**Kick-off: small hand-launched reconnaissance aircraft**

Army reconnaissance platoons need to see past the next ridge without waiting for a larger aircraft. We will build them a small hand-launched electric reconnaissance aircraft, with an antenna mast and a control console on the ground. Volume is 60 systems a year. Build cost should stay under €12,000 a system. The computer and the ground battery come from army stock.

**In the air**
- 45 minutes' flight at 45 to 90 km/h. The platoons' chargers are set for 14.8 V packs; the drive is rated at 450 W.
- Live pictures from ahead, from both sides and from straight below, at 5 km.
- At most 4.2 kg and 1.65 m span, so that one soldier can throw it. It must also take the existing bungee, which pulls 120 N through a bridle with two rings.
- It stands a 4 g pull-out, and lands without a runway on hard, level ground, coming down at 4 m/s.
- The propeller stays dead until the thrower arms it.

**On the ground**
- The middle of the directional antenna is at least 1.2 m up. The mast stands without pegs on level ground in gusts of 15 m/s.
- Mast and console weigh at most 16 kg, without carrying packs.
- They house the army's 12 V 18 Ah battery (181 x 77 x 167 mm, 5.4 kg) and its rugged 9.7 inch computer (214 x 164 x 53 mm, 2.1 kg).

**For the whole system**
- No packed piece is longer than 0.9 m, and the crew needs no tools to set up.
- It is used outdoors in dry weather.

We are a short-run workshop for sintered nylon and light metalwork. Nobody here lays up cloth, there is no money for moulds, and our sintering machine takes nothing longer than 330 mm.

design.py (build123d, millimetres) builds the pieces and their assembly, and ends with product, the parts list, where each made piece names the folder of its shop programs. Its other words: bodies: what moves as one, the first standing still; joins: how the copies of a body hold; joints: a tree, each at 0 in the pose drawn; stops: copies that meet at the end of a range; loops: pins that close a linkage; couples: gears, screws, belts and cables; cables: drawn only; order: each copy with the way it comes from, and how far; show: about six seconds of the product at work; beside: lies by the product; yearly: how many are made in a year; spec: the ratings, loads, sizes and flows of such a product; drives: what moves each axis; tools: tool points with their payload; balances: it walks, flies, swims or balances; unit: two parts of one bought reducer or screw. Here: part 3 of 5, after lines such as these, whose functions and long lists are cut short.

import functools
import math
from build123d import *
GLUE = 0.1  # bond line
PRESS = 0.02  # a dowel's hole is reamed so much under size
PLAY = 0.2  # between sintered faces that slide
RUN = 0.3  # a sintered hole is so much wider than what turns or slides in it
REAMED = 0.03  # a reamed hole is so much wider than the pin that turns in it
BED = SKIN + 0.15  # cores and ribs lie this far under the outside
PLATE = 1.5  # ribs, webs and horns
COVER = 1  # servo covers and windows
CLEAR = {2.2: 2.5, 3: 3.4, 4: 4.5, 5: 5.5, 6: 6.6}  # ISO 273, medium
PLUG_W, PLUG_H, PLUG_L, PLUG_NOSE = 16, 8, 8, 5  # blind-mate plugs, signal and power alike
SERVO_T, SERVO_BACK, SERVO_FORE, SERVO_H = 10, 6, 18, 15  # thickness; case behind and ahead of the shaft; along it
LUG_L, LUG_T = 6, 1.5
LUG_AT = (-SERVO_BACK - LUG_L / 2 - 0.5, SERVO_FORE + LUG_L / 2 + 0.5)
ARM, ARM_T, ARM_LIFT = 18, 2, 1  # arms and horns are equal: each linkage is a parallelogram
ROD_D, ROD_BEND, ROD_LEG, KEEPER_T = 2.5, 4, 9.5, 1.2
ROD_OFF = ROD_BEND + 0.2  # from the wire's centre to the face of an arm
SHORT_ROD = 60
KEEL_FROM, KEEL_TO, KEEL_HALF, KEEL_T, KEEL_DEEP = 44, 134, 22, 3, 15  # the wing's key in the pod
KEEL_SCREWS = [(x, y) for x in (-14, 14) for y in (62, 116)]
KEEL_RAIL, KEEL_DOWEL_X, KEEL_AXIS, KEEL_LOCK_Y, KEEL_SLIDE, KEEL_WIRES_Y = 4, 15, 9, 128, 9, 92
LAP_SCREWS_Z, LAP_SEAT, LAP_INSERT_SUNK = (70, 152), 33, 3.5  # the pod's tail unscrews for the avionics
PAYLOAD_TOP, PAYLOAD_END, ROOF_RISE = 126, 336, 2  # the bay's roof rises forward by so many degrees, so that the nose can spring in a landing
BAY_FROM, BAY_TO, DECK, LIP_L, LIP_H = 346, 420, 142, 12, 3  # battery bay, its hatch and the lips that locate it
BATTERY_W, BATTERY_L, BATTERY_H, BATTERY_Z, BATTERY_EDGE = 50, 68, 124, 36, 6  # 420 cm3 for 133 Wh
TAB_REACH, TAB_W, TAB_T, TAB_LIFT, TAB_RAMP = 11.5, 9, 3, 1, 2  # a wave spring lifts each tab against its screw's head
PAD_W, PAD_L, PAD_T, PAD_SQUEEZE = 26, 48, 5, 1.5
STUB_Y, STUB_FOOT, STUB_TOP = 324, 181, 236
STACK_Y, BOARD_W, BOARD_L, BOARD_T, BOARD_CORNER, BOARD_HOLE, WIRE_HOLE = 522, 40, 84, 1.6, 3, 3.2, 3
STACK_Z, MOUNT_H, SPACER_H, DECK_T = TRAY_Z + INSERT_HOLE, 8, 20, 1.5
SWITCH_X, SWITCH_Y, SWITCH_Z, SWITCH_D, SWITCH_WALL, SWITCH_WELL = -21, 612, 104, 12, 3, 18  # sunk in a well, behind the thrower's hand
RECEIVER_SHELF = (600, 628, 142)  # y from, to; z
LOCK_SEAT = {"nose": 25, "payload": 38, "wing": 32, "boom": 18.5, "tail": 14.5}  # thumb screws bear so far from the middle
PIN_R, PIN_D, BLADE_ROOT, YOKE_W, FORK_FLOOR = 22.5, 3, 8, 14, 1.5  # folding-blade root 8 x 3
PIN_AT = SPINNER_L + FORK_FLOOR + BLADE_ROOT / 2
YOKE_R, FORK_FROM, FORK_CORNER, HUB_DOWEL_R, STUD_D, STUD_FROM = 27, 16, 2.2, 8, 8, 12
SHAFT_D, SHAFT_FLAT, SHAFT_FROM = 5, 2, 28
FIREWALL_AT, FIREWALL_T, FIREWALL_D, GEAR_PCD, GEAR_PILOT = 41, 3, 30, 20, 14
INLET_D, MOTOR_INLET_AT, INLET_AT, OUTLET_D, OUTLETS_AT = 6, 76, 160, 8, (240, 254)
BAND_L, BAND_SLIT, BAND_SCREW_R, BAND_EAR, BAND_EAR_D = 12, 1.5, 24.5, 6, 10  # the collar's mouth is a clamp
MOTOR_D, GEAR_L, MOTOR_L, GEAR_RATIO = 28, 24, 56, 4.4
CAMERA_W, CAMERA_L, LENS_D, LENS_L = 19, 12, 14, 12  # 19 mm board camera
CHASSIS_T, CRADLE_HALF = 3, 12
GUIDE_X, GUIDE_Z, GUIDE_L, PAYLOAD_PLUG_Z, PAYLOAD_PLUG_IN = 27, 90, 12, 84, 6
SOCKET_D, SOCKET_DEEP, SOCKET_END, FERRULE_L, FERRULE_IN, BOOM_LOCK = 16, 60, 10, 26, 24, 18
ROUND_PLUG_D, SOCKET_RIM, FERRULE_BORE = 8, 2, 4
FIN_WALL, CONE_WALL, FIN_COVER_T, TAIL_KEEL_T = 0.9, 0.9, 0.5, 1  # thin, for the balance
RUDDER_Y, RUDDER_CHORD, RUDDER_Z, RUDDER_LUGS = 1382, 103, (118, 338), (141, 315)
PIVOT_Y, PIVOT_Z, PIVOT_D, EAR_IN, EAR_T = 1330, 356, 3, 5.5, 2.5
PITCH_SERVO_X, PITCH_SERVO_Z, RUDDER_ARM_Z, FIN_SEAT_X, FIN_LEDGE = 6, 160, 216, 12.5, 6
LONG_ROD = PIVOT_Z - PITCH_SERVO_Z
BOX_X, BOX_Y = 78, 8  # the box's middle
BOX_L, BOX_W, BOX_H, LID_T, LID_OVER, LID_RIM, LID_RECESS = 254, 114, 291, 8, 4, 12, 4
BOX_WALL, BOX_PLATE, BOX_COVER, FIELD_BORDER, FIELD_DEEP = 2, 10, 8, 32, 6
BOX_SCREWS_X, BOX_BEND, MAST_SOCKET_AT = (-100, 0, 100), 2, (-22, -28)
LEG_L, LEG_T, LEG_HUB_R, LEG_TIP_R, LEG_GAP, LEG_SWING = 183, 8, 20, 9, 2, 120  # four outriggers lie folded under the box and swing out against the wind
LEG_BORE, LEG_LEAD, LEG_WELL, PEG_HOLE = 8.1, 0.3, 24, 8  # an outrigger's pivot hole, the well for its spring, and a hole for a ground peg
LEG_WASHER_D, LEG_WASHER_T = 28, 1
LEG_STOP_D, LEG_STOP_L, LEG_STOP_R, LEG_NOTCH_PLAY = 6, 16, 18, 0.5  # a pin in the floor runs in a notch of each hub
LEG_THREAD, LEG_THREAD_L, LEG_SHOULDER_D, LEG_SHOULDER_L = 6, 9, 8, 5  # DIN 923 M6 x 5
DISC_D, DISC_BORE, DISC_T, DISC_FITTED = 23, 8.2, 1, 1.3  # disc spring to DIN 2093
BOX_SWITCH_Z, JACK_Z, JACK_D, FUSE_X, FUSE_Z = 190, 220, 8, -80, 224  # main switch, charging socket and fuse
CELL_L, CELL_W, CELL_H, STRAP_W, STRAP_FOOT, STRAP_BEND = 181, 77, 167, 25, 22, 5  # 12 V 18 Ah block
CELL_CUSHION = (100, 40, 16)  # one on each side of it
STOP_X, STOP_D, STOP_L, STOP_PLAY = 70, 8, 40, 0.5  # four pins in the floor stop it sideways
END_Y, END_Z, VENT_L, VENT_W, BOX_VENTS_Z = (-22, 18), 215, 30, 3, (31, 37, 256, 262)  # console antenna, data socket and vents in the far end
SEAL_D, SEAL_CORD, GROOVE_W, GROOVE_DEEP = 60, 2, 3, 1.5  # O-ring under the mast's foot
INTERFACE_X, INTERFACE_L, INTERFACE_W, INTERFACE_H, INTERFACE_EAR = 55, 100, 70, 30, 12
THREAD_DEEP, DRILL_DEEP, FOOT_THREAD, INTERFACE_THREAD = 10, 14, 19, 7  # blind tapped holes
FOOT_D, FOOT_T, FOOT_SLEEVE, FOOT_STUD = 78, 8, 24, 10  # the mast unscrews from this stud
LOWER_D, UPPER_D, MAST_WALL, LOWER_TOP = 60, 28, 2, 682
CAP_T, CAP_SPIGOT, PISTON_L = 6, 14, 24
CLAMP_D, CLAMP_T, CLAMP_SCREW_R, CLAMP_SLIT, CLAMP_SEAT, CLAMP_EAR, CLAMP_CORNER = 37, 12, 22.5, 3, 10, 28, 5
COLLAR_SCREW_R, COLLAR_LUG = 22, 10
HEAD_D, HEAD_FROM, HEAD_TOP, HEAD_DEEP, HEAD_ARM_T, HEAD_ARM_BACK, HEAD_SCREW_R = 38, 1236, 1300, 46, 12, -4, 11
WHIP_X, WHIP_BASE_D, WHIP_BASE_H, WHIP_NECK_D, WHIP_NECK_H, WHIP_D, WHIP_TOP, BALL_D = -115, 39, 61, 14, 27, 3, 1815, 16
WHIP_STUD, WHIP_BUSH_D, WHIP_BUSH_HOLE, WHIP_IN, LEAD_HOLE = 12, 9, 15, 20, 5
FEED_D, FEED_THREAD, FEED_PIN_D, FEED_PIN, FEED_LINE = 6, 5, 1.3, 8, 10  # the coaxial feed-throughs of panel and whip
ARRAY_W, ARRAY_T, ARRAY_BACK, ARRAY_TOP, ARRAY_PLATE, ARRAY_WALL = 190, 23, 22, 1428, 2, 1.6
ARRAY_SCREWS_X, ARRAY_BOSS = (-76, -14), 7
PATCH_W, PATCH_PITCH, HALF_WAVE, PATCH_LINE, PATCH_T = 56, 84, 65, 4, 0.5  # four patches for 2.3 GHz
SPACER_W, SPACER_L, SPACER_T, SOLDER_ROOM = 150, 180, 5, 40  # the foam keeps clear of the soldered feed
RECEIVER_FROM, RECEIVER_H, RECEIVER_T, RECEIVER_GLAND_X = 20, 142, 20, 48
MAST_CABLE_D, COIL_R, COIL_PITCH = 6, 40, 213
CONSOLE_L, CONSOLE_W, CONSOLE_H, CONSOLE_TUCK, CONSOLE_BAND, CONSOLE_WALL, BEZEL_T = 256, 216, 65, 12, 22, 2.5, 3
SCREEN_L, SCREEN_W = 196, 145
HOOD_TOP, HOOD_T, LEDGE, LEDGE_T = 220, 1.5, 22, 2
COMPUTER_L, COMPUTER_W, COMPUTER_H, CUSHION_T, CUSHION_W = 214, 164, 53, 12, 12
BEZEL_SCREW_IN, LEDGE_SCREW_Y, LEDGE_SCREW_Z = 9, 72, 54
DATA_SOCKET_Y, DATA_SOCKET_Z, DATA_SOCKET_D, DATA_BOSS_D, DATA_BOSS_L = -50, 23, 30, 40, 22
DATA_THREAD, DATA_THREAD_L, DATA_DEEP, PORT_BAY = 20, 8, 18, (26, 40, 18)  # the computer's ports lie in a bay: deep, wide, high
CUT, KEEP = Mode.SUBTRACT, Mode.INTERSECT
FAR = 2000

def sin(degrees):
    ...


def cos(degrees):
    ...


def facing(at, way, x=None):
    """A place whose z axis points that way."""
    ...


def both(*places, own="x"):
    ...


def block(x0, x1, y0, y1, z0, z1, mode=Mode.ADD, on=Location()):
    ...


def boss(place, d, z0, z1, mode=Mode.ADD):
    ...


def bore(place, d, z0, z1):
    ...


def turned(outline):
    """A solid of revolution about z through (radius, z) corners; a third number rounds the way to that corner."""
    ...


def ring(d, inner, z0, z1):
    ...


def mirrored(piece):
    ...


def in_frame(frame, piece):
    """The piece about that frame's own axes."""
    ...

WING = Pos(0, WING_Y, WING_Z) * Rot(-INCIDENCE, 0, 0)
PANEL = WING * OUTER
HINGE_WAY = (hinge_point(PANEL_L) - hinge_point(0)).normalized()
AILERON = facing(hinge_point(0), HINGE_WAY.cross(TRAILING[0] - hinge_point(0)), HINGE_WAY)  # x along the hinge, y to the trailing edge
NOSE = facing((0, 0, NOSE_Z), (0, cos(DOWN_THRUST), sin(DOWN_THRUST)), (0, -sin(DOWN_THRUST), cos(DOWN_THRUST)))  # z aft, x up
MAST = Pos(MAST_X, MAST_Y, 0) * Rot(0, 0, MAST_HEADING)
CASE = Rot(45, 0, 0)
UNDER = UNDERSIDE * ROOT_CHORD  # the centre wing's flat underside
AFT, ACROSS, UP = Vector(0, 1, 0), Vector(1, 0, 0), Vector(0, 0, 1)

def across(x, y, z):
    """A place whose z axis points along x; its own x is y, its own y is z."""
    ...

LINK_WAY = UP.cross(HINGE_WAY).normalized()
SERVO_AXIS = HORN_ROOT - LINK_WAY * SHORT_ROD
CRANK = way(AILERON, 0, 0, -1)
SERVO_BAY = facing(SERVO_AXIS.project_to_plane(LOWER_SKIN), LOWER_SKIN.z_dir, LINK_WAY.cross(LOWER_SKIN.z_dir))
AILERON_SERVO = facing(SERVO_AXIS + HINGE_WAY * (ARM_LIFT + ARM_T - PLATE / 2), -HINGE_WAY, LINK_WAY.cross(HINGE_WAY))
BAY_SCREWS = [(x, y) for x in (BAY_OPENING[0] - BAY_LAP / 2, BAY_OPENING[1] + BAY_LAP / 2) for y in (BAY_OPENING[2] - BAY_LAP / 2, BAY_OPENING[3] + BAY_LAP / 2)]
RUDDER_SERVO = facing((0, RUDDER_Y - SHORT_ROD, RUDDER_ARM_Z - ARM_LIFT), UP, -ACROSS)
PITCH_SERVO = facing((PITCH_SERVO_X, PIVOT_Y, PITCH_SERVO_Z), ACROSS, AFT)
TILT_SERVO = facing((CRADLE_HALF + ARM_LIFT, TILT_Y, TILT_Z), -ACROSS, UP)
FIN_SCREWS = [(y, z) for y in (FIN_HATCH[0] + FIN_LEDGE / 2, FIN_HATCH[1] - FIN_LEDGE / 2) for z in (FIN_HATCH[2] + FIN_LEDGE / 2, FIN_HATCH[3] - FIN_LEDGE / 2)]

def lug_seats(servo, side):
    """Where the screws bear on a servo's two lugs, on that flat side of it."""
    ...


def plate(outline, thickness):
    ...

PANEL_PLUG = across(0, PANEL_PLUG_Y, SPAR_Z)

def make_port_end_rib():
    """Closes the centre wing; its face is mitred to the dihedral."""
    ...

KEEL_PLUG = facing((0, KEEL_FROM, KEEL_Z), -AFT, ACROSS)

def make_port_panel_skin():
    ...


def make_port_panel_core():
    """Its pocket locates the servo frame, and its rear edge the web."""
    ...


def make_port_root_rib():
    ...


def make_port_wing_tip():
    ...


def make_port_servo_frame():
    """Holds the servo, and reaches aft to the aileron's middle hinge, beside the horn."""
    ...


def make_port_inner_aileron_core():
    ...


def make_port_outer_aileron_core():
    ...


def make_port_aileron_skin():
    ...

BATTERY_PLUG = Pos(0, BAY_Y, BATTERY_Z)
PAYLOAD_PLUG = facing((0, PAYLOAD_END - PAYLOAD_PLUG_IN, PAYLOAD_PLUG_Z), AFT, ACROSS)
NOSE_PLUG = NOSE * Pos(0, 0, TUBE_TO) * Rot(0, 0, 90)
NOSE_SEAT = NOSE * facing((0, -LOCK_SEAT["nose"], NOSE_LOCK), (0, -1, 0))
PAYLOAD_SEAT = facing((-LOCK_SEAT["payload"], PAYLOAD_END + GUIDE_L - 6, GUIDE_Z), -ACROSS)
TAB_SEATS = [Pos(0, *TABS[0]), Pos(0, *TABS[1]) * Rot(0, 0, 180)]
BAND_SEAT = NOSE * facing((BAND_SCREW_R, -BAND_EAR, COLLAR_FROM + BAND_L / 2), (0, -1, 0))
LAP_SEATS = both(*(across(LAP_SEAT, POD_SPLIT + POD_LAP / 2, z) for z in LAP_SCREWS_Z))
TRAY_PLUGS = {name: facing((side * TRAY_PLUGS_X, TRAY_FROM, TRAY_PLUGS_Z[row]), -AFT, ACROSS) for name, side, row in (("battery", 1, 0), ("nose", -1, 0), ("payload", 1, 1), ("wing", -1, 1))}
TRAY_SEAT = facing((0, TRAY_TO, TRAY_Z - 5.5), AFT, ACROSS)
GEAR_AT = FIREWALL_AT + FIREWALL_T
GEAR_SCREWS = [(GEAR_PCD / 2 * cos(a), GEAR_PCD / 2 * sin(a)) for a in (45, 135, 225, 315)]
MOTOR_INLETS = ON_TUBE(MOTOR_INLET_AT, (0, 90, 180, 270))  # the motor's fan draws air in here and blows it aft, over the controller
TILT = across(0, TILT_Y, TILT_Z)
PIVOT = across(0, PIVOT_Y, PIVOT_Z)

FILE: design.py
# ================================================================ starboard pieces of the wing
def make_starboard_end_rib():
    return mirrored(make_port_end_rib())


def make_starboard_panel_skin():
    return mirrored(make_port_panel_skin())


def make_starboard_panel_core():
    return mirrored(make_port_panel_core())


def make_starboard_root_rib():
    return mirrored(make_port_root_rib())


def make_starboard_wing_tip():
    return mirrored(make_port_wing_tip())


def make_starboard_servo_frame():
    return mirrored(make_port_servo_frame())


def make_starboard_inner_aileron_core():
    return mirrored(make_port_inner_aileron_core())


def make_starboard_outer_aileron_core():
    return mirrored(make_port_outer_aileron_core())


def make_starboard_aileron_skin():
    return mirrored(make_port_aileron_skin())


# ================================================================ base box
LID_Z = BOX_H - LID_T
LID_FLOOR, LID_UNDER = BOX_H - LID_RECESS, LID_Z - BOX_PLATE
INSIDE_X, INSIDE_Y = BOX_L / 2 - BOX_WALL, (BOX_WALL - BOX_W / 2, BOX_W / 2 - BOX_COVER)
INSIDE_MIDDLE = sum(INSIDE_Y) / 2
FLOOR_Z = LEG_T + LEG_WASHER_T
FLOOR_TOP, SIDE_H, SIDE_MIDDLE = FLOOR_Z + BOX_PLATE, LID_Z - FLOOR_Z, (FLOOR_Z + LID_Z) / 2
BOX_SCREWS_Z = (FLOOR_Z + BOX_PLATE / 2, LID_Z - BOX_PLATE / 2)
CELL_STOPS = [(x, INSIDE_MIDDLE + side * (CELL_W / 2 + STOP_PLAY + STOP_D / 2)) for x in (-STOP_X, STOP_X) for side in (-1, 1)]
INTERFACE_SCREWS = [(INTERFACE_X + side * (INTERFACE_L + INTERFACE_EAR) / 2, INSIDE_MIDDLE) for side in (-1, 1)]
STRAP_IN, STRAP_TOP = CELL_L / 2 + 0.5, CELL_H + PAD_T - PAD_SQUEEZE
STRAP_SCREWS = [(side * (STRAP_IN + BOX_WALL + STRAP_FOOT - 8), INSIDE_MIDDLE) for side in (-1, 1)]
BOX_SWITCH = facing((-BOX_L / 2, 0, BOX_SWITCH_Z), -ACROSS, UP)
JACK = facing((-BOX_L / 2, 0, JACK_Z), -ACROSS, UP)
ANTENNA_SEAT, LINK_SEAT = (across(BOX_L / 2, y, END_Z) for y in END_Y)
ROCKER_CUT_OUT = (19.1, 12.8)
# The outriggers nest hub to tip: first the outer pair, flush with the box's sides, then the inner pair, which opens the other way round.
LEG_X, LEG_TAPER = BOX_L / 2 - LEG_HUB_R, math.degrees(math.asin((LEG_HUB_R - LEG_TIP_R) / LEG_L))
LEGS = [Rot(0, 0, half) * Pos(-LEG_X, y) * Rot(0, 0, LEG_TAPER) for y in (BOX_W / 2 - LEG_HUB_R, -LEG_HUB_R - LEG_GAP / 2) for half in (0, 180)]
LEG_SENSES = (1, 1, -1, -1)

LEG_STOPS = [place * Rot(0, 0, sense * LEG_SWING / 2) * Pos(-LEG_STOP_R, 0) for place, sense in zip(LEGS, LEG_SENSES)]
LEG_WELL_DEEP = FLOOR_Z - LEG_SHOULDER_L + DISC_FITTED


def tapped(seat, d, deep=THREAD_DEEP):
    """A blind thread under a seat, with the deeper core hole."""
    bore(seat, d, -deep, 0)
    bore(seat, d - {3: 0.5, 4: 0.7, 5: 0.8, 6: 1, 10: 1.5}[d], -deep - DRILL_DEEP + THREAD_DEEP, 0)


def edge_seats(z, out=(0, 0)):
    """Where the screws of wall and cover meet a plate's two long edges."""
    return [facing((x, y + side * more, z), (0, side, 0)) for y, side, more in zip(INSIDE_Y, (-1, 1), out) for x in BOX_SCREWS_X]


def inside_outline():
    with BuildSketch() as outline:
        with Locations((0, INSIDE_MIDDLE)):
            RectangleRounded(2 * INSIDE_X - 2 * PLAY, INSIDE_Y[1] - INSIDE_Y[0], 2 * BOX_BEND)
    return outline.sketch


def folded(corners, thickness, radius):
    """The edge of a sheet that is bent square at each corner; the corners lie on its middle."""
    with BuildSketch() as edge:
        with BuildLine():
            FilletPolyline(*corners, radius=radius + thickness / 2)
        trace(line_width=thickness)
    return edge.sketch


def make_box_floor():
    with BuildPart() as part:
        extrude(inside_outline(), BOX_PLATE)
        for seat in edge_seats(BOX_PLATE / 2):
            tapped(seat, 4)
        for x, y in STRAP_SCREWS:
            bore(Pos(x, y), 4, 0, BOX_PLATE)
        for x, y in CELL_STOPS:
            bore(Pos(x, y), STOP_D - PRESS, 0, BOX_PLATE)
        for place in LEGS:
            bore(place, LEG_THREAD, 0, BOX_PLATE)
        with Locations(*(behind(place, 0) for place in LEG_STOPS)):
            CounterSinkHole((LEG_STOP_D - PRESS) / 2, LEG_STOP_D / 2 + LEG_LEAD, counter_sink_angle=90)
    return part.part


def outrigger_blank():
    """The two ends of the notch are its stops, folded and open."""
    with BuildPart() as part:
        with BuildSketch():
            Circle(LEG_HUB_R)
            with Locations((LEG_L, 0)):
                Circle(LEG_TIP_R)
            flank = [(x + r * sin(LEG_TAPER), r * cos(LEG_TAPER)) for x, r in ((LEG_L, LEG_TIP_R), (0, LEG_HUB_R))]
            Polygon(*flank, *((x, -y) for x, y in flank[::-1]), align=None)
            notch = LEG_SWING - 2 * math.degrees(LEG_NOTCH_PLAY / LEG_STOP_R)
            with BuildLine(mode=Mode.PRIVATE) as track:
                CenterArc((0, 0), LEG_STOP_R, 180 - notch / 2, notch)
            SlotArc(track.edge(), LEG_STOP_D + 2 * LEG_NOTCH_PLAY, mode=CUT)
        extrude(amount=LEG_T)
    return part.part


def make_outrigger():
    """Spring and screw head lie sunk in its sole; the spring presses it against the washer, so that it stays where it is set."""
    with BuildPart() as part:
        add(outrigger_blank())
        bore(Location(), LEG_WELL, 0, LEG_WELL_DEEP)
        with Locations(facing((0, 0, LEG_WELL_DEEP), -UP)):
            CounterSinkHole(LEG_BORE / 2, LEG_BORE / 2 + LEG_LEAD, counter_sink_angle=90)
        bore(Pos(LEG_L, 0), PEG_HOLE, 0, LEG_T)
    return part.part


def make_outrigger_washer():
    return ring(LEG_WASHER_D, LEG_SHOULDER_D + RUN, 0, LEG_WASHER_T)


def make_box_wall():
    """Air enters low and leaves under the lid, so that no gas gathers while the battery is charged."""
    x, y = INSIDE_X + BOX_WALL / 2, INSIDE_Y[0] - BOX_WALL / 2
    with BuildPart() as part:
        extrude(Plane.XY.offset(FLOOR_Z) * folded([(-x, INSIDE_Y[1]), (-x, y), (x, y), (x, INSIDE_Y[1])], BOX_WALL, BOX_BEND), SIDE_H, dir=UP)
        for z in BOX_SCREWS_Z:
            for seat in edge_seats(z)[:3]:
                bore(seat, CLEAR[4], 0, BOX_WALL)
        with BuildSketch(Plane(BOX_SWITCH)):
            Rectangle(*ROCKER_CUT_OUT)
        extrude(amount=-BOX_WALL, mode=CUT)
        for seat, d in ((JACK, JACK_D), (ANTENNA_SEAT, JACK_D), (LINK_SEAT, DATA_THREAD)):
            bore(seat, d + RUN, -BOX_WALL, 0)
        with BuildSketch(Plane.YZ.offset(BOX_L / 2)):
            with Locations(*((y, z) for y in END_Y for z in BOX_VENTS_Z)):
                SlotOverall(VENT_L, VENT_W)
        extrude(amount=-BOX_WALL, mode=CUT)
    return part.part


FIELD_CORNER, FIELD_AT = 8, (0, FLOOR_Z / 2)  # the field lies midway between ground and lid


def make_box_cover():
    """Lying flat, its inner face down."""
    with BuildPart() as part:
        with BuildSketch():
            RectangleRounded(BOX_L, SIDE_H, 1)
            with GridLocations(BOX_SCREWS_X[-1], SIDE_H - BOX_PLATE, len(BOX_SCREWS_X), 2):
                Circle(CLEAR[4] / 2, mode=CUT)
        extrude(amount=BOX_COVER)
        with BuildSketch(Plane.XY.offset(BOX_COVER)):
            with Locations(FIELD_AT):
                RectangleRounded(BOX_L - 2 * FIELD_BORDER, LID_Z - 2 * FIELD_BORDER, FIELD_CORNER)
        extrude(amount=-FIELD_DEEP, mode=CUT)
    return part.part


LID_L, LID_W, LID_EDGE, LID_CORNER = BOX_L + 2 * LID_OVER, BOX_W + 2 * LID_OVER, 3, 6


def make_box_lid():
    with BuildPart() as part:
        with BuildSketch(Plane.XY.offset(LID_Z)):
            RectangleRounded(LID_L, LID_W, LID_EDGE)
        extrude(amount=LID_T)
        with BuildSketch(Plane.XY.offset(BOX_H)):
            RectangleRounded(LID_L - 2 * LID_RIM, LID_W - 2 * LID_RIM, LID_CORNER)
        extrude(amount=-LID_RECESS, mode=CUT)
        extrude(Plane.XY.offset(LID_UNDER) * inside_outline(), BOX_PLATE)
        for seat in edge_seats(BOX_SCREWS_Z[1]):
            tapped(seat, 4)
        bore(Pos(-BOX_X, -BOX_Y), FOOT_STUD, LID_UNDER, BOX_H)
        for x, y in INTERFACE_SCREWS:
            tapped(facing((x, y, LID_UNDER), -UP), 4, INTERFACE_THREAD)
        bore(Pos(*MAST_SOCKET_AT), 12, LID_UNDER, BOX_H)
        with Locations((-BOX_X, -BOX_Y)):
            add(ring(SEAL_D + SEAL_CORD + GROOVE_W, SEAL_D + SEAL_CORD - GROOVE_W, LID_FLOOR - GROOVE_DEEP, LID_FLOOR), mode=CUT)
    return part.part


def make_cell_cushion():
    with BuildSketch() as outline:
        RectangleRounded(*CELL_CUSHION[:2], 6)
    return plate(outline.sketch, CELL_CUSHION[2])


def make_battery_strap():
    side, foot, top = STRAP_IN + BOX_WALL / 2, STRAP_IN + BOX_WALL + STRAP_FOOT, STRAP_TOP + BOX_WALL / 2
    half = [(foot, BOX_WALL / 2), (side, BOX_WALL / 2), (side, top)]
    with BuildPart() as part:
        extrude(Plane.XZ * folded([*half, *((-x, z) for x, z in half[::-1])], BOX_WALL, STRAP_BEND), STRAP_W / 2, both=True)
        for x, _ in STRAP_SCREWS:
            bore(Pos(x, 0), CLEAR[4], 0, BOX_WALL)
    return part.part


# ================================================================ mast
LOWER_BORE = LOWER_D - 2 * MAST_WALL
LOWER_FROM, CAP_TOP = LID_FLOOR + FOOT_T, LOWER_TOP + CAP_T
UPPER_FROM, UPPER_TO = LOWER_TOP - CAP_SPIGOT - PISTON_L, HEAD_FROM + HEAD_DEEP
MAST_TRAVEL = UPPER_FROM - LOWER_FROM - FOOT_SLEEVE
SPIGOT_R, SLEEVE_R = LOWER_BORE / 2 - 0.15, UPPER_D / 2 + 0.15  # with room for the drawn tubes' tolerance
FOOT_OUTSIDE = [(FOOT_D / 2, 0), (FOOT_D / 2, FOOT_T - 2), (FOOT_D / 2 - 2, FOOT_T), (SPIGOT_R, FOOT_T), (SPIGOT_R, FOOT_T + FOOT_SLEEVE - 1), (SPIGOT_R - 1, FOOT_T + FOOT_SLEEVE)]
CAP_OUTSIDE = [(LOWER_D / 2 - 0.2, CAP_T), (LOWER_D / 2 - 0.2, 0), (SPIGOT_R, 0), (SPIGOT_R, 1 - CAP_SPIGOT), (SPIGOT_R - 1, -CAP_SPIGOT)]
PISTON_R = LOWER_BORE / 2 - 0.3  # runs in the tube's unmachined bore
PISTON_OUTSIDE = [(PISTON_R - 1, 0), (PISTON_R, 1), (PISTON_R, PISTON_L - 1), (PISTON_R - 1, PISTON_L)]
PISTON_PIN_D, PISTON_PIN_L = 4, 50
HEAD_L = HEAD_TOP - HEAD_FROM
HEAD_SCREWS = [(-HEAD_SCREW_R, 0), (HEAD_SCREW_R, 0)]
CLAMP_BORE = UPPER_D + 0.2


def make_mast_foot():
    with BuildPart() as part:
        add(turned([(0, 0), *FOOT_OUTSIDE, (0, FOOT_T + FOOT_SLEEVE)]))
        tapped(facing((0, 0, 0), -UP), FOOT_STUD, FOOT_THREAD)
    return part.part


def make_lower_tube():
    return ring(LOWER_D, LOWER_BORE, LOWER_FROM, LOWER_TOP)


def make_mast_cap():
    with BuildPart() as part:
        add(turned([(SLEEVE_R, CAP_T), *CAP_OUTSIDE, (SLEEVE_R + 1, -CAP_SPIGOT), (SLEEVE_R, 1 - CAP_SPIGOT)]))
        tapped(Pos(-COLLAR_SCREW_R, 0, CAP_T), 4)
    return part.part


def collar_outline():
    with BuildSketch() as outline:
        Circle(CLAMP_D / 2)
        Rectangle(CLAMP_EAR, 2 * CLAMP_SEAT, align=(Align.MIN, Align.CENTER))
        SlotCenterPoint((-COLLAR_SCREW_R / 2, 0), (0, 0), COLLAR_LUG)
        fillet([v for v in outline.vertices() if abs(math.hypot(v.X, v.Y) - CLAMP_D / 2) < 0.01], CLAMP_CORNER)
    return outline.sketch


def make_mast_collar():
    """A thin ring with stout ears, screwed to the cap opposite its slit: about 75 N close it on the tube."""
    with BuildPart() as part:
        with BuildSketch():
            add(collar_outline())
            Circle(CLAMP_BORE / 2, mode=CUT)
            Rectangle(CLAMP_D, CLAMP_SLIT, align=(Align.MIN, Align.CENTER), mode=CUT)
            with Locations((-COLLAR_SCREW_R, 0)):
                Circle(CLEAR[4] / 2, mode=CUT)
        extrude(amount=CLAMP_T)
        screw = facing((CLAMP_SCREW_R, 0, CLAMP_T / 2), AFT)
        bore(screw, CLEAR[5], 0, CLAMP_D)
        bore(screw, 5, -CLAMP_D, 0)
    return part.part


def make_upper_tube():
    with BuildPart() as part:
        add(ring(UPPER_D, UPPER_D - 2 * MAST_WALL, UPPER_FROM, UPPER_TO))
        bore(across(0, 0, UPPER_FROM + PISTON_L / 2), PISTON_PIN_D - PRESS, -UPPER_D, UPPER_D)
    return part.part


def make_mast_piston():
    with BuildPart() as part:
        add(turned([(SLEEVE_R, 0), *PISTON_OUTSIDE, (SLEEVE_R + 1, PISTON_L), (SLEEVE_R, PISTON_L - 1)]))
        bore(across(0, 0, PISTON_L / 2), PISTON_PIN_D - PRESS, -LOWER_D, LOWER_D)
    return part.part


def make_head_socket():
    with BuildPart() as part:
        add(turned([(SLEEVE_R + 0.5, 0), (HEAD_D / 2 - 1, 0), (HEAD_D / 2, 1), (HEAD_D / 2, HEAD_L), (0, HEAD_L), (0, HEAD_DEEP), (SLEEVE_R, HEAD_DEEP), (SLEEVE_R, 0.5)]))
        for x, y in HEAD_SCREWS:
            tapped(Pos(x, y, HEAD_L), 4)
    return part.part


def make_head_arm():
    """Carries the panel on its front edge and the whip at its end; it is the whip's counterpoise."""
    with BuildPart() as part:
        with BuildSketch() as outline:
            with Locations((0, 0), (WHIP_X, 0)):
                Circle(WHIP_BASE_D / 2)
            with Locations((WHIP_X, HEAD_ARM_BACK)):
                Rectangle(-WHIP_X, ARRAY_BACK - HEAD_ARM_BACK, align=Align.MIN)
            fillet([v for v in outline.vertices() if abs(v.Y - HEAD_ARM_BACK) < 0.01], 8)
            for middle in (0, WHIP_X):
                with Locations(*((middle + x, y) for x, y in HEAD_SCREWS)):
                    Circle(CLEAR[4] / 2, mode=CUT)
            with Locations((WHIP_X, 0)):
                Circle(LEAD_HOLE / 2, mode=CUT)
        extrude(amount=HEAD_ARM_T)
        bore(Pos(WHIP_X, 0), FEED_D, 0, FEED_THREAD + 2)
        for x in ARRAY_SCREWS_X:
            tapped(facing((x, ARRAY_BACK, HEAD_ARM_T / 2), AFT), 4)
    return part.part


WHIP_FOOT = HEAD_TOP + HEAD_ARM_T
WHIP_NECK = WHIP_FOOT + WHIP_BASE_H
WHIP_ENDS = (WHIP_NECK + WHIP_NECK_H - WHIP_IN, WHIP_TOP - BALL_D / 2)
WHIP_BASE_OUTSIDE = [(WHIP_BASE_D / 2, 0), (WHIP_BASE_D / 2, WHIP_BASE_H - 7), (WHIP_BASE_D / 2 - 7, WHIP_BASE_H)]
WHIP_NECK_OUTSIDE = [(WHIP_NECK_D / 2 - 0.1, 0), (WHIP_NECK_D / 2 - 0.1, WHIP_NECK_H - 12), (WHIP_D, WHIP_NECK_H)]
STUD_RELIEF = 2.5


def make_whip_base():
    with BuildPart() as part:
        add(turned([(LEAD_HOLE / 2, 0), *WHIP_BASE_OUTSIDE, (LEAD_HOLE / 2, WHIP_BASE_H)]))
        bore(Pos(0, 0, WHIP_BASE_H), WHIP_BUSH_D, -WHIP_BUSH_HOLE, 0)
        for x, y in HEAD_SCREWS:
            tapped(facing((x, y, 0), -UP), 4)
    return part.part


def make_whip_ferrule():
    with BuildPart() as part:
        add(turned([(0, -WHIP_STUD), (STUD_D / 2 - 1, -WHIP_STUD), (STUD_D / 2, 1 - WHIP_STUD), (STUD_D / 2, -STUD_RELIEF), (STUD_D / 2 - 0.9, -STUD_RELIEF), (STUD_D / 2 - 0.9, 0),
                    *WHIP_NECK_OUTSIDE, (0, WHIP_NECK_H)]))
        bore(Location(), WHIP_D + 0.1, WHIP_NECK_H - WHIP_IN, WHIP_NECK_H)
    return part.part


def make_whip():
    with BuildPart() as part:
        boss(Location(), WHIP_D, *WHIP_ENDS)
    return part.part


# The panel's pieces lie about its middle, with z toward the aircraft and y down.
ARRAY_MIDDLE = ARRAY_TOP - ARRAY_W / 2
ARRAY = MAST * facing((0, ARRAY_BACK, ARRAY_MIDDLE), AFT, ACROSS)
CORNER = ARRAY_W / 2 - ARRAY_BOSS
RECEIVER_END = RECEIVER_H - ARRAY_W / 2
ARM_SCREWS = [(x, ARRAY_MIDDLE - HEAD_TOP - HEAD_ARM_T / 2) for x in ARRAY_SCREWS_X]
RADOME_SCREWS = [(-CORNER, -CORNER), (-CORNER, CORNER), (CORNER, CORNER)]
HOUSING_SCREWS = [(CORNER, -CORNER), (RECEIVER_FROM + ARRAY_BOSS, -18), (CORNER, RECEIVER_END - ARRAY_BOSS)]
LEAD_THROUGH, FEED = (RECEIVER_FROM + 9, 14), (0, (HALF_WAVE + PATCH_LINE) / 2)
HOUSING_GLAND, GLAND_WALL = facing((RECEIVER_GLAND_X, RECEIVER_END, (ARRAY_WALL - RECEIVER_T) / 2), AFT, ACROSS), 3


def make_array_plate():
    """The patches' ground plane; it is left bare under the feed-through and its nut."""
    with BuildSketch() as outline:
        RectangleRounded(ARRAY_W, ARRAY_W, 3)
        for places, d in ((ARM_SCREWS, CLEAR[4]), (RADOME_SCREWS + HOUSING_SCREWS, 3.2), ([LEAD_THROUGH], FEED_D + RUN)):
            with Locations(*places):
                Circle(d / 2, mode=CUT)
    return plate(outline.sketch, ARRAY_PLATE)


def make_array_spacer():
    with BuildSketch() as outline:
        RectangleRounded(SPACER_W, SPACER_L, 6)
        with Locations(ARM_SCREWS[0], HOUSING_SCREWS[1]):
            Circle(ARRAY_BOSS, mode=CUT)
        with Locations(ARM_SCREWS[1]):
            Circle(5, mode=CUT)
        with Locations(LEAD_THROUGH):
            Circle(SOLDER_ROOM / 2, mode=CUT)
    return plate(outline.sketch, SPACER_T)


def make_array_patches():
    """The lower pair is fed midway between them, and each feeds the one above by a half-wave line: all four are in phase."""
    with BuildSketch() as outline:
        with GridLocations(PATCH_PITCH, PATCH_W + HALF_WAVE, 2, 2):
            Rectangle(PATCH_W, PATCH_W)
        with GridLocations(PATCH_PITCH, 0, 2, 1):
            Rectangle(PATCH_LINE, HALF_WAVE + PATCH_W)
        with Locations(FEED):
            Rectangle(PATCH_PITCH, PATCH_LINE)
        half, (x, y) = FEED_LINE / 2, LEAD_THROUGH  # the line from the feed-through's pin
        Polygon((half, FEED[1]), (-half, FEED[1]), (-half, y - half), (x + half, y - half), (x + half, y + half), (half, y + half), align=None)
        with Locations(LEAD_THROUGH):
            Circle(FEED_PIN_D / 2 + GLUE, mode=CUT)
    return plate(outline.sketch, PATCH_T)


def make_radome():
    with BuildPart() as part:
        with BuildSketch(Plane.XY.offset(ARRAY_PLATE)):
            RectangleRounded(ARRAY_W, ARRAY_W, 3)
        extrude(amount=ARRAY_T - ARRAY_PLATE)
        fillet(part.edges().group_by(Axis.Z)[-1], 2)
        with BuildSketch(Plane.XY.offset(ARRAY_PLATE)):
            RectangleRounded(ARRAY_W - 2 * ARRAY_WALL, ARRAY_W - 2 * ARRAY_WALL, 1.5)
            with Locations(*RADOME_SCREWS, *HOUSING_SCREWS):
                Circle(ARRAY_BOSS - 0.5, mode=CUT)
        extrude(amount=ARRAY_T - ARRAY_PLATE - ARRAY_WALL, mode=CUT)
        for x, y in RADOME_SCREWS + HOUSING_SCREWS:
            bore(Pos(x, y, ARRAY_PLATE), 2.3, 0, THREAD_DEEP)
    return part.part


def make_receiver_housing():
    width = ARRAY_W / 2 - RECEIVER_FROM
    middle = (RECEIVER_FROM + width / 2, RECEIVER_END - RECEIVER_H / 2)
    with BuildPart() as part:
        with BuildSketch():
            with Locations(middle):
                RectangleRounded(width, RECEIVER_H, 3)
        extrude(amount=-RECEIVER_T)
        fillet(part.edges().group_by(Axis.Z)[0], 2)
        with BuildSketch():
            with Locations(middle):
                RectangleRounded(width - 2 * ARRAY_WALL, RECEIVER_H - 2 * ARRAY_WALL, 1.5)
            with Locations(*HOUSING_SCREWS):
                Circle(ARRAY_BOSS - 0.5, mode=CUT)
            with Locations((RECEIVER_GLAND_X, RECEIVER_END)):
                Rectangle(20, 2 * GLAND_WALL, mode=CUT)
        extrude(amount=ARRAY_WALL - RECEIVER_T, mode=CUT)
        for x, y in HOUSING_SCREWS:
            bore(Pos(x, y), 3.2, -RECEIVER_T, 0)
            bore(Pos(x, y), 7, -RECEIVER_T, -ARRAY_WALL)
        bore(HOUSING_GLAND, 12 + 2 * PLAY, -GLAND_WALL, 0)
        bore(facing((RECEIVER_FROM + 8, RECEIVER_END, -RECEIVER_T / 2), AFT), 3, -3, 0)  # the whip's lead
    return part.part


# ================================================================ console
BEZEL_SCREWS = [(x * (CONSOLE_L / 2 - BEZEL_SCREW_IN), y * (CONSOLE_W / 2 - BEZEL_SCREW_IN)) for x in (-1, 1) for y in (-1, 1)]
LEDGE_SEATS = both(*(across(CONSOLE_L / 2, y, LEDGE_SCREW_Z) for y in (-LEDGE_SCREW_Y, LEDGE_SCREW_Y)))
DATA_SOCKET = facing((CONSOLE_TUCK - CONSOLE_L / 2 - DATA_BOSS_L, DATA_SOCKET_Y, DATA_SOCKET_Z), -ACROSS)
COMPUTER_Z, HOOD_FOOT, LEDGE_TOP = CONSOLE_H - COMPUTER_H, CONSOLE_H - CONSOLE_BAND + 1, CONSOLE_H + 1


def console_body(inset):
    band = CONSOLE_H - CONSOLE_BAND
    with BuildPart() as part:
        for z, tuck in ((inset, CONSOLE_TUCK), (band - 4 + inset, CONSOLE_TUCK), (band + inset, 0), (CONSOLE_H, 0)):
            with BuildSketch(Plane.XY.offset(z)):
                RectangleRounded(CONSOLE_L - 2 * (tuck + inset), CONSOLE_W - 2 * (tuck + inset), 5 - inset)
        loft(ruled=True)
    return part.part


def make_console_case():
    with BuildPart() as room:
        add(console_body(CONSOLE_WALL))
        for x, y in BEZEL_SCREWS:
            bore(Pos(x, y), 2 * BEZEL_SCREW_IN - 2, 0, CONSOLE_H)
        for seat in LEDGE_SEATS:
            bore(seat, 11, -11, 0)
        for side in (-1, 1):  # ribs that locate the computer
            for along in (-60, 0, 60):
                block(along - 1, along + 1, side * (COMPUTER_W / 2 + 0.3), side * FAR, 0, CONSOLE_H - 8, CUT)
            for along in (-20, 40):
                block(side * (COMPUTER_L / 2 + 0.3), side * FAR, along - 1, along + 1, 0, CONSOLE_H - 8, CUT)
    with BuildPart() as part:
        add(console_body(0))
        boss(DATA_SOCKET, DATA_BOSS_D, -DATA_BOSS_L - 1, 0)
        add(room.part, mode=CUT)
        bore(DATA_SOCKET, DATA_BOSS_D - 2 * CONSOLE_WALL, -DATA_BOSS_L - CONSOLE_WALL - 1, -CONSOLE_WALL)
        for seat in [*(Pos(x, y, CONSOLE_H) for x, y in BEZEL_SCREWS), *LEDGE_SEATS]:
            bore(seat, 5, -9, 0)
        bore(DATA_SOCKET, DATA_THREAD + RUN, -CONSOLE_WALL, 0)
        for x in (-30, 30):
            for y in (-1, 1):
                bore(Pos(x, y * (COMPUTER_W / 2 + 6)), 4, 0, CONSOLE_WALL)  # drain
    return in_frame(CASE, part.part)


def make_console_cushion():
    with BuildSketch() as outline:
        RectangleRounded(COMPUTER_L - 2 * PORT_BAY[0] - 4, COMPUTER_W - 4, CUSHION_W + 4)
        offset(amount=-CUSHION_W, mode=CUT)
    return plate(outline.sketch, CUSHION_T)


def make_console_bezel():
    with BuildSketch() as outline:
        RectangleRounded(CONSOLE_L, CONSOLE_W, 5)
        RectangleRounded(SCREEN_L, SCREEN_W, 2, mode=CUT)
        with Locations(*BEZEL_SCREWS):
            Circle(CLEAR[4] / 2, mode=CUT)
    return plate(outline.sketch, BEZEL_T)


HOOD_SLOPE_FROM = -CONSOLE_W / 2 + HOOD_T + 2
HOOD_FRONT = CONSOLE_W / 2 - 6  # the cheeks end short of the front to clear the brake's ram


def make_sun_hood():
    x, y = (CONSOLE_L + HOOD_T) / 2, (CONSOLE_W + HOOD_T) / 2
    with BuildPart() as part:
        extrude(Plane.XY.offset(HOOD_FOOT) * folded([(-x, HOOD_FRONT), (-x, -y), (x, -y), (x, HOOD_FRONT)], HOOD_T, HOOD_T), HOOD_TOP - HOOD_FOOT, dir=UP)
        with BuildSketch(Plane.YZ):
            Polygon((HOOD_SLOPE_FROM, HOOD_TOP), (HOOD_FRONT, CONSOLE_H + BEZEL_T), (HOOD_FRONT, HOOD_TOP), align=None)
        extrude(amount=CONSOLE_L, both=True, mode=CUT)
        for seat in LEDGE_SEATS:
            bore(seat, CLEAR[4], 0, HOOD_T)
    return part.part


LEDGE_L = CONSOLE_W - 4


def make_console_ledge():
    """Along z; the leg along y hangs down beside the case."""
    with BuildPart() as part:
        with BuildSketch():
            Rectangle(LEDGE, LEDGE_T, align=Align.MIN)
            Rectangle(LEDGE_T, LEDGE, align=Align.MIN)
        extrude(amount=LEDGE_L / 2, both=True)
        for z in (-LEDGE_SCREW_Y, LEDGE_SCREW_Y):
            bore(across(0, LEDGE_TOP - LEDGE_SCREW_Z, z), CLEAR[4], 0, LEDGE_T)
    return part.part


# ================================================================ bought parts
def rod(d, length, inner=0):
    """A dowel, magnet, bush, washer or tube that stands on z = 0."""
    return ring(d, inner, 0, length)


def headed(d, length, head, high, drive, sides=6):
    """A button-head or pan-head screw."""
    with BuildPart() as part:
        add(turned([(0, -length), (d / 2 - 0.3, -length), (d / 2, 0.3 - length), (d / 2, 0), (head / 2, 0), (head / 2, high / 5), (drive * 0.65, high, head * 0.55), (0, high)]))
        with BuildSketch(Plane.XY.offset(high)):
            RegularPolygon(drive / 2, sides, major_radius=False)
        extrude(amount=-0.6 * high, mode=CUT)
    return part.part


def button_screw(d, length):
    """ISO 7380."""
    return headed(d, length, 1.9 * d, 0.55 * d, {3: 2, 4: 2.5, 5: 3}[d])


def cap_screw(d, length):
    """ISO 4762."""
    with BuildPart() as part:
        add(turned([(0, -length), (0.44 * d, -length), (d / 2, 0.06 * d - length), (d / 2, 0), (0.8 * d, 0), (0.8 * d, 0.9 * d), (0.7 * d, d), (0, d)]))
        with BuildSketch(Plane.XY.offset(d)):
            RegularPolygon(0.4 * d, 6, major_radius=False)
        extrude(amount=-0.55 * d, mode=CUT)
    return part.part


def tapping_screw(d, length):
    return headed(d, length, 1.9 * d, 0.83 * d, 0.55 * d, 4)


def thumb_screw(length):
    """DIN 653, M3."""
    return turned([(0, -length), (1.2, -length), (1.5, 0.3 - length), (1.5, 0), (5.7, 0), (6, 0.3), (6, 2.2), (5.7, 2.5), (0, 2.5)])


def shoulder_screw():
    shoulder = TAB_LIFT + TAB_T
    with BuildPart() as part:
        add(turned([(0, -4), (1.5, -4), (1.5, 0), (2, 0), (2, shoulder), (4, shoulder), (4, shoulder + 1.4), (3.4, shoulder + 2), (0, shoulder + 2)]))
        with BuildSketch(Plane.XY.offset(shoulder + 2)):
            RegularPolygon(1, 6, major_radius=False)
        extrude(amount=-1.3, mode=CUT)
    return part.part


def hinge_screw(length):
    """A shoulder screw: the nut seats on the shoulder, so it cannot pinch the fork."""
    r = PIN_D / 2 - 0.01
    with BuildPart() as part:
        add(turned([(0, -length - 4), (1, -length - 4), (1, -length), (r, -length), (r, 0), (2.5, 0), (2.5, 2), (0, 2)]))
        with BuildSketch(Plane.XY.offset(2)):
            RegularPolygon(1, 6, major_radius=False)
        extrude(amount=-1.3, mode=CUT)
    return part.part


def outrigger_screw():
    """DIN 923: the shoulder seats on the box's floor and sets the spring's height."""
    head, top, slot = 13, LEG_SHOULDER_L + 3.1, 1.6
    with BuildPart() as part:
        for d, z0, z1 in ((LEG_THREAD, -LEG_THREAD_L, 0), (LEG_SHOULDER_D, 0, LEG_SHOULDER_L), (head, LEG_SHOULDER_L, top)):
            boss(Location(), d, z0, z1)
        block(-head / 2, head / 2, -slot / 2, slot / 2, top - slot, top, CUT)
    return part.part


def disc_spring():
    """At its fitted height; its outer edge stands on z = 0."""
    return turned([(DISC_BORE / 2, DISC_FITTED - DISC_T), (DISC_D / 2, 0), (DISC_D / 2, DISC_T), (DISC_BORE / 2, DISC_FITTED)])


def wing_screw():
    with BuildPart() as part:
        add(turned([(0, -20), (2.5, -20), (2.5, 0), (4.5, 0), (4.5, 30), (0, 30)]))
        with BuildSketch(Plane.XZ):
            with Locations((0, 31)):
                SlotOverall(28, 12)
        extrude(amount=1.5, both=True)
    return part.part


def gland():
    with BuildPart() as part:
        add(turned([(0, -8), (6, -8), (6, 5.5), (8.3, 5.5), (8.3, 17), (6, 22), (0, 22)]))
        with BuildSketch():
            RegularPolygon(7.5, 6, major_radius=False)
        extrude(amount=3.5)
        bore(Location(), MAST_CABLE_D, -8, 22)
    return part.part


def nut(d, flats, high, collar=0):
    """It stands on z = 0; a lock nut has a collar."""
    with BuildPart() as part:
        with BuildSketch():
            RegularPolygon(flats / 2, 6, major_radius=False)
        extrude(amount=high)
        boss(Location(), 0.95 * flats, 0, high + collar)
        bore(Location(), d, 0, high + collar)
    return part.part


def behind(seat, wall):
    """The far side of a wall, facing the other way."""
    return seat * Pos(0, 0, -wall) * Rot(180, 0, 0)


def mast_socket():
    with BuildPart() as part:
        add(turned([(0, -16), (4.5, -16), (4.5, -10), (6, -10), (6, 11), (0, 11)]))
        with BuildSketch():
            RegularPolygon(7.5, 6, major_radius=False)
        extrude(amount=3)
    return part.part


def mast_plug():
    """With its coupling nut, which stands on the socket's flange."""
    return turned([(6, 3), (7.5, 3), (7.5, 15), (7, 15), (7, 30), (4.5, 38), (0, 38), (0, 11), (6, 11)])


def feed_through():
    """The flange, on the cable's side, earths the screen; the pin is the centre conductor."""
    with BuildPart() as part:
        add(turned([(0, -FEED_PIN), (FEED_PIN_D / 2, -FEED_PIN), (FEED_PIN_D / 2, -FEED_THREAD), (FEED_D / 2, -FEED_THREAD), (FEED_D / 2, 0), (2.5, 0), (2.5, 6), (0, 6)]))
        with BuildSketch():
            RegularPolygon(4, 6, major_radius=False)
        extrude(amount=2)
    return part.part


def console_antenna():
    return turned([(0, -10), (JACK_D / 2, -10), (JACK_D / 2, 0), (16, 0), (16, 6), (10, 12, 6), (0, 12)])


def terminal_boot():
    """It grips the battery's post; the lead leaves along x."""
    with BuildPart() as part:
        add(turned([(4.9, 0), (9, 0), (9, 12), (5, 16, 4), (0, 16), (0, 13.5), (6.5, 13.5), (6.5, 5), (4.9, 5)]))
        bore(across(0, 0, 9), 5, 0, 10)
    return part.part


def computer():
    deep, wide, high = PORT_BAY
    with BuildPart() as part:
        add(brick(COMPUTER_L, COMPUTER_W, COMPUTER_H, 6))
        block(-COMPUTER_L / 2, deep - COMPUTER_L / 2, DATA_SOCKET_Y - wide / 2, DATA_SOCKET_Y + wide / 2, DATA_SOCKET_Z - COMPUTER_Z - high / 2, DATA_SOCKET_Z - COMPUTER_Z + high / 2, CUT)
    return part.part


def charging_socket():
    return turned([(0, -13), (3.2, -13), (3.2, -8), (JACK_D / 2, -8), (JACK_D / 2, 0), (5.5, 0), (5.5, 2.5), (5, 3), (0, 3)])


def rocker_switch():
    with BuildPart() as part:
        block(-9.5, 9.5, -6.35, 6.35, -11, 0)
        block(-10.5, 10.5, -7.5, 7.5, 0, 2)
        with BuildSketch(Plane.XZ):
            Polygon((-8.3, 2), (8.3, 2), (8.3, 5), (-8.3, 3), align=None)
        extrude(amount=5, both=True)
        for x in (-3.5, 3.5):
            block(x - 0.4, x + 0.4, -2.4, 2.4, -17, -11)
    return part.part


def brick(length, width, height, corner=1):
    """A cased unit that stands on z = 0."""
    with BuildPart() as part:
        with BuildSketch():
            RectangleRounded(length, width, corner)
        extrude(amount=height)
    return part.part


def plug_key(play):
    """The nose of a blind-mate plug; one cut corner keys it."""
    with BuildSketch() as outline:
        Rectangle(PLUG_W - 3 + play, PLUG_H - 3 + play)
        chamfer(outline.vertices().group_by(Axis.X)[0].sort_by(Axis.Y)[0], 1.5)
    return outline.sketch


def plug():
    with BuildPart() as part:
        block(-PLUG_W / 2, PLUG_W / 2, -PLUG_H / 2, PLUG_H / 2, -PLUG_L, 0)
        extrude(plug_key(0), PLUG_NOSE)
        chamfer(part.edges().group_by(Axis.Z)[-1], 0.5)
    return part.part


def socket():
    with BuildPart() as part:
        block(-PLUG_W / 2, PLUG_W / 2, -PLUG_H / 2, PLUG_H / 2, 0, PLUG_L)
        extrude(plug_key(2 * PLAY), PLUG_NOSE + 0.5, mode=CUT)
    return part.part


def round_plug():
    return turned([(0, -PLUG_NOSE), (2.2, -PLUG_NOSE), (2.7, 0.5 - PLUG_NOSE), (2.7, 0), (ROUND_PLUG_D / 2, 0), (ROUND_PLUG_D / 2, PLUG_L), (0, PLUG_L)])


def round_socket():
    return turned([(0, -SOCKET_END), (ROUND_PLUG_D / 2, -SOCKET_END), (ROUND_PLUG_D / 2, 0), (2.8, 0), (2.8, -PLUG_NOSE - 0.5), (0, -PLUG_NOSE - 0.5)])


def servo_case():
    with BuildPart() as part:
        block(-SERVO_T / 2, SERVO_T / 2, -SERVO_BACK, SERVO_FORE, -SERVO_H, 0)
        block(-LUG_T / 2, LUG_T / 2, LUG_AT[0] - LUG_L / 2, LUG_AT[1] + LUG_L / 2, -SERVO_H / 2 - 3, -SERVO_H / 2 + 3)
        for seat in lug_seats(Location(), 1):
            bore(seat, 2.3, -LUG_T, 0)
        bore(Location(), 4.1, -5, 0)
    return part.part


def servo_output():
    """The splined shaft with its arm, which points along x."""
    with BuildPart() as part:
        boss(Location(), 4, -5, ARM_LIFT)
        with BuildSketch(Plane.XY.offset(ARM_LIFT)):
            with Locations((ARM / 2, 0)):
                SlotCenterToCenter(ARM, 6)
            with Locations((ARM, 0)):
                Circle((ROD_D + REAMED) / 2, mode=CUT)
        extrude(amount=ARM_T)
    return part.part


def camera():
    with BuildPart() as part:
        block(-CAMERA_W / 2, CAMERA_W / 2, -CAMERA_W / 2, CAMERA_W / 2, -CAMERA_L, 0)
        add(turned([(0, 0), (6, 0), (6, 5), (LENS_D / 2, 5), (LENS_D / 2, LENS_L), (5, LENS_L), (4, LENS_L - 1), (0, LENS_L - 1)]))
    return part.part

MOTOR_AT = GEAR_AT + GEAR_L
MOTOR_END = MOTOR_AT + MOTOR_L
GEAR_BEARINGS, CARRIER_AT, PLANET_R, SUN_D = (GEAR_AT + 1, GEAR_AT + 8), GEAR_AT + 13, 5.5, 5
RING_D = SUN_D * (GEAR_RATIO - 1)


def gear_case():
    with BuildPart() as part:
        add(turned([(3, FIREWALL_AT + 0.5), (GEAR_PILOT / 2, FIREWALL_AT + 0.5), (GEAR_PILOT / 2, GEAR_AT), (MOTOR_D / 2, GEAR_AT), (MOTOR_D / 2, MOTOR_AT),
                    (RING_D / 2 + 0.2, MOTOR_AT), (RING_D / 2 + 0.2, CARRIER_AT - 0.5), (6.5, CARRIER_AT - 0.5), (6.5, GEAR_BEARINGS[0]), (5, GEAR_BEARINGS[0]), (5, GEAR_AT), (3, GEAR_AT)]))
        for x, y in GEAR_SCREWS:
            bore(Pos(x, y, GEAR_AT), 3, 0, 6)
    return part.part


def gear_output():
    """Shaft, carrier and three planets."""
    with BuildPart() as part:
        boss(Location(), SHAFT_D, SHAFT_FROM, CARRIER_AT)
        block(-5, 5, SHAFT_FLAT, 5, SHAFT_FROM, FIREWALL_AT - 1, CUT)
        boss(Location(), RING_D - 0.5, CARRIER_AT, CARRIER_AT + 3)
        for angle in (0, 120, 240):
            boss(Rot(0, 0, angle) * Pos(PLANET_R, 0), 2 * PLANET_R - SUN_D - 0.2, CARRIER_AT + 3, MOTOR_AT - 1)
    return part.part


def motor_stator():
    with BuildPart() as part:
        add(turned([(1.65, MOTOR_AT), (MOTOR_D / 2, MOTOR_AT), (MOTOR_D / 2, MOTOR_END - 1), (MOTOR_D / 2 - 1, MOTOR_END), (1.65, MOTOR_END),
                    (1.65, MOTOR_END - 5), (7, MOTOR_END - 5), (7, MOTOR_AT + 5), (1.65, MOTOR_AT + 5)]))
        for seat in MOTOR_INLETS:  # air ways through the winding
            bore(seat, INLET_D - 1, -8, 0)
            bore(seat * facing((0, 0, -5.5), (0, 1, 0)), 4, 0, MOTOR_L)
    return part.part


def motor_rotor():
    """Sun pinion, shaft and magnet."""
    with BuildPart() as part:
        boss(Location(), SUN_D, CARRIER_AT + 3.5, MOTOR_AT - 0.5)
        boss(Location(), 3.2, MOTOR_AT - 0.5, MOTOR_END)
        boss(Location(), 13, MOTOR_AT + 5.3, MOTOR_END - 5.3)
    return part.part


def flight_battery():
    """A finger groove in each flank stands clear of the deck."""
    with BuildPart() as part:
        with BuildSketch(Plane.XZ) as end:
            Rectangle(BATTERY_W, BATTERY_H, align=(Align.CENTER, Align.MIN))
            chamfer(end.vertices().group_by(Axis.Y)[-1], BATTERY_EDGE)
        extrude(amount=BATTERY_L / 2, both=True)
        fillet(part.edges().filter_by(Axis.Z), 3)
        for side in (-1, 1):
            block(side * (BATTERY_W / 2 - 3), side * BATTERY_W, -18, 18, DECK - BATTERY_Z, BATTERY_H - BATTERY_EDGE - 2, CUT)
        extrude(plug_key(2 * PLAY), PLUG_NOSE + 0.5, mode=CUT)
    return part.part


def stack_post(d, height, stud, sides=0):
    """A rubber mount or a spacer: an M3 stud below, an M3 thread above."""
    with BuildPart() as part:
        with BuildSketch():
            RegularPolygon(d / 2, sides, major_radius=False) if sides else Circle(d / 2)
        extrude(amount=height)
        boss(Location(), 3, -stud, 0)
        bore(Location(), 3, height - 5.5, height)
    return part.part


def stub_antenna():
    top = STUB_TOP - STUB_FOOT
    return turned([(0, -11), (3, -11), (3, 0), (4, 0), (3, top - 3), (0, top, 3)])


def arming_switch():
    return turned([(0, -16), (SWITCH_D / 2, -16), (SWITCH_D / 2, 0), (SWITCH_D / 2 + 1.5, 0), (SWITCH_D / 2 + 1, 1.5), (4.5, 1.5), (4, 3), (0, 3)])


CELL_POSTS = [(x, -CELL_W / 2 + 9) for x in (-70, 70)]


def ground_battery():
    with BuildPart() as part:
        add(brick(CELL_L, CELL_W, CELL_H, 4))
        for x, y in CELL_POSTS:
            boss(Pos(x, y, CELL_H), 10, 0, 6)
    return part.part


def interface_unit():
    with BuildPart() as part:
        add(brick(INTERFACE_L, INTERFACE_W, INTERFACE_H, 4))
        add(brick(INTERFACE_L + 2 * INTERFACE_EAR, 24, 4, 3))
        for x, _ in INTERFACE_SCREWS:
            bore(Pos(x - INTERFACE_X, 0), CLEAR[4], 0, 4)
    return part.part


def whip_ball():
    with BuildPart() as part:
        Sphere(BALL_D / 2)
        bore(Location(), WHIP_D + 0.1, -BALL_D, 0)
    return part.part


def data_socket():
    """With its dust cap."""
    r = DATA_SOCKET_D / 2
    return turned([(0, -DATA_DEEP), (8, -DATA_DEEP), (8, -DATA_THREAD_L), (DATA_THREAD / 2, -DATA_THREAD_L), (DATA_THREAD / 2, 0), (r, 0), (r, 3), (r - 2, 3), (r - 2, 11), (r - 3, 12), (0, 12)])


# ================================================================ places
PANELS = both(PANEL)
AILERONS = both(PANEL * AILERON)
ARM_TIP = SERVO_AXIS + CRANK * ARM
AILERON_ROD = PANEL * facing(ARM_TIP - HINGE_WAY * (PLATE / 2 + ROD_OFF), HINGE_WAY, LINK_WAY.cross(HINGE_WAY))
RUDDER_ROD = facing((ARM, RUDDER_Y - SHORT_ROD, RUDDER_ARM_Z + ARM_T + ROD_OFF), -UP, -ACROSS)
PITCH_ROD = across(EAR_IN - ROD_OFF, PIVOT_Y + ARM, PITCH_SERVO_Z)
SHORT_RODS = [*both(AILERON_ROD), RUDDER_ROD]
KEEPER_AT = ROD_OFF + ARM_T + PLAY
KEEPERS = [*(place * Pos(0, y, KEEPER_AT) for place in SHORT_RODS for y in (0, SHORT_ROD)),
           PITCH_ROD * Pos(0, 0, KEEPER_AT + PITCH_SERVO_X + ARM_LIFT - EAR_IN), PITCH_ROD * Pos(0, LONG_ROD, KEEPER_AT + EAR_T - ARM_T)]
SERVOS = [*both(PANEL * AILERON_SERVO), RUDDER_SERVO, PITCH_SERVO, TILT_SERVO]
SERVO_ARMS = [*both(PANEL * facing(AILERON_SERVO.position, -HINGE_WAY, CRANK), own="y"), RUDDER_SERVO * Rot(0, 0, 180), PITCH_SERVO, TILT_SERVO * Rot(0, 0, -90)]
SERVO_SCREWS = [*both(*lug_seats(PANEL * AILERON_SERVO, 1)), *lug_seats(RUDDER_SERVO, -1), *lug_seats(PITCH_SERVO, 1), *lug_seats(TILT_SERVO, 1)]
COVER_SCREWS = [*both(*(PANEL * SERVO_BAY * facing((x, y, -COVER), -UP) for x, y in BAY_SCREWS)), *(across(FIN_SEAT_X + FIN_COVER_T, y, z) for y, z in FIN_SCREWS)]
# Battery, nose, payload, wing, the two panels and the tray; the battery holds its own socket.
PLUGS = [BATTERY_PLUG, NOSE_PLUG, PAYLOAD_PLUG, WING * KEEL_PLUG, *both(PANEL * PANEL_PLUG * Rot(180, 0, 0)), *TRAY_PLUGS.values()]
KEEL_INSERTS = [WING * facing((x, y, UNDER + BED), -UP) for x, y in KEEL_SCREWS]
POD_INSERTS = [NOSE_SEAT, *TAB_SEATS, behind(BAND_SEAT, 2 * BAND_EAR), TRAY_SEAT, *(seat * Pos(0, 0, -LAP_INSERT_SUNK) for seat in LAP_SEATS)]
PAYLOAD_INSERT = PAYLOAD_SEAT * Pos(0, 0, GUIDE_X + 4 - LOCK_SEAT["payload"])
BLADES = [NOSE * Rot(0, 0, angle) * Pos(PIN_R, 0, PIN_AT) for angle in (0, 180)]
BLADE_SCREWS, ROCKER_W = [place * facing((0, YOKE_W / 2, 0), (0, 1, 0)) for place in BLADES], 2 * (EAR_IN + EAR_T)
PIVOT_SEAT = PIVOT * Pos(0, 0, ROCKER_W / 2)
HINGE_NUTS = [*(behind(seat, YOKE_W) for seat in BLADE_SCREWS), behind(PIVOT_SEAT, ROCKER_W)]
TILT_CAMERA = TILT * facing((-CAMERA_L / 2, 0, 0), (-1, 0, 0), UP)
CAMERA_SWITCH = facing((0, PAYLOAD_END - CHASSIS_T, 37), -AFT, ACROSS)
AIR_SENSOR = WING * facing((0, KEEL_WIRES_Y + 17, UNDER - KEEL_T), -UP, ACROSS)
LEVELS = [STACK_Z + MOUNT_H + k * (BOARD_T + SPACER_H) for k in range(4)]
DECK_TOP = LEVELS[3] + DECK_T
MODEM, TRANSMITTER = Pos(0, STACK_Y + 12, DECK_TOP), Pos(0, STACK_Y - 15, DECK_TOP)
SATELLITE = Pos(0, sum(RECEIVER_SHELF[:2]) / 2, RECEIVER_SHELF[2])
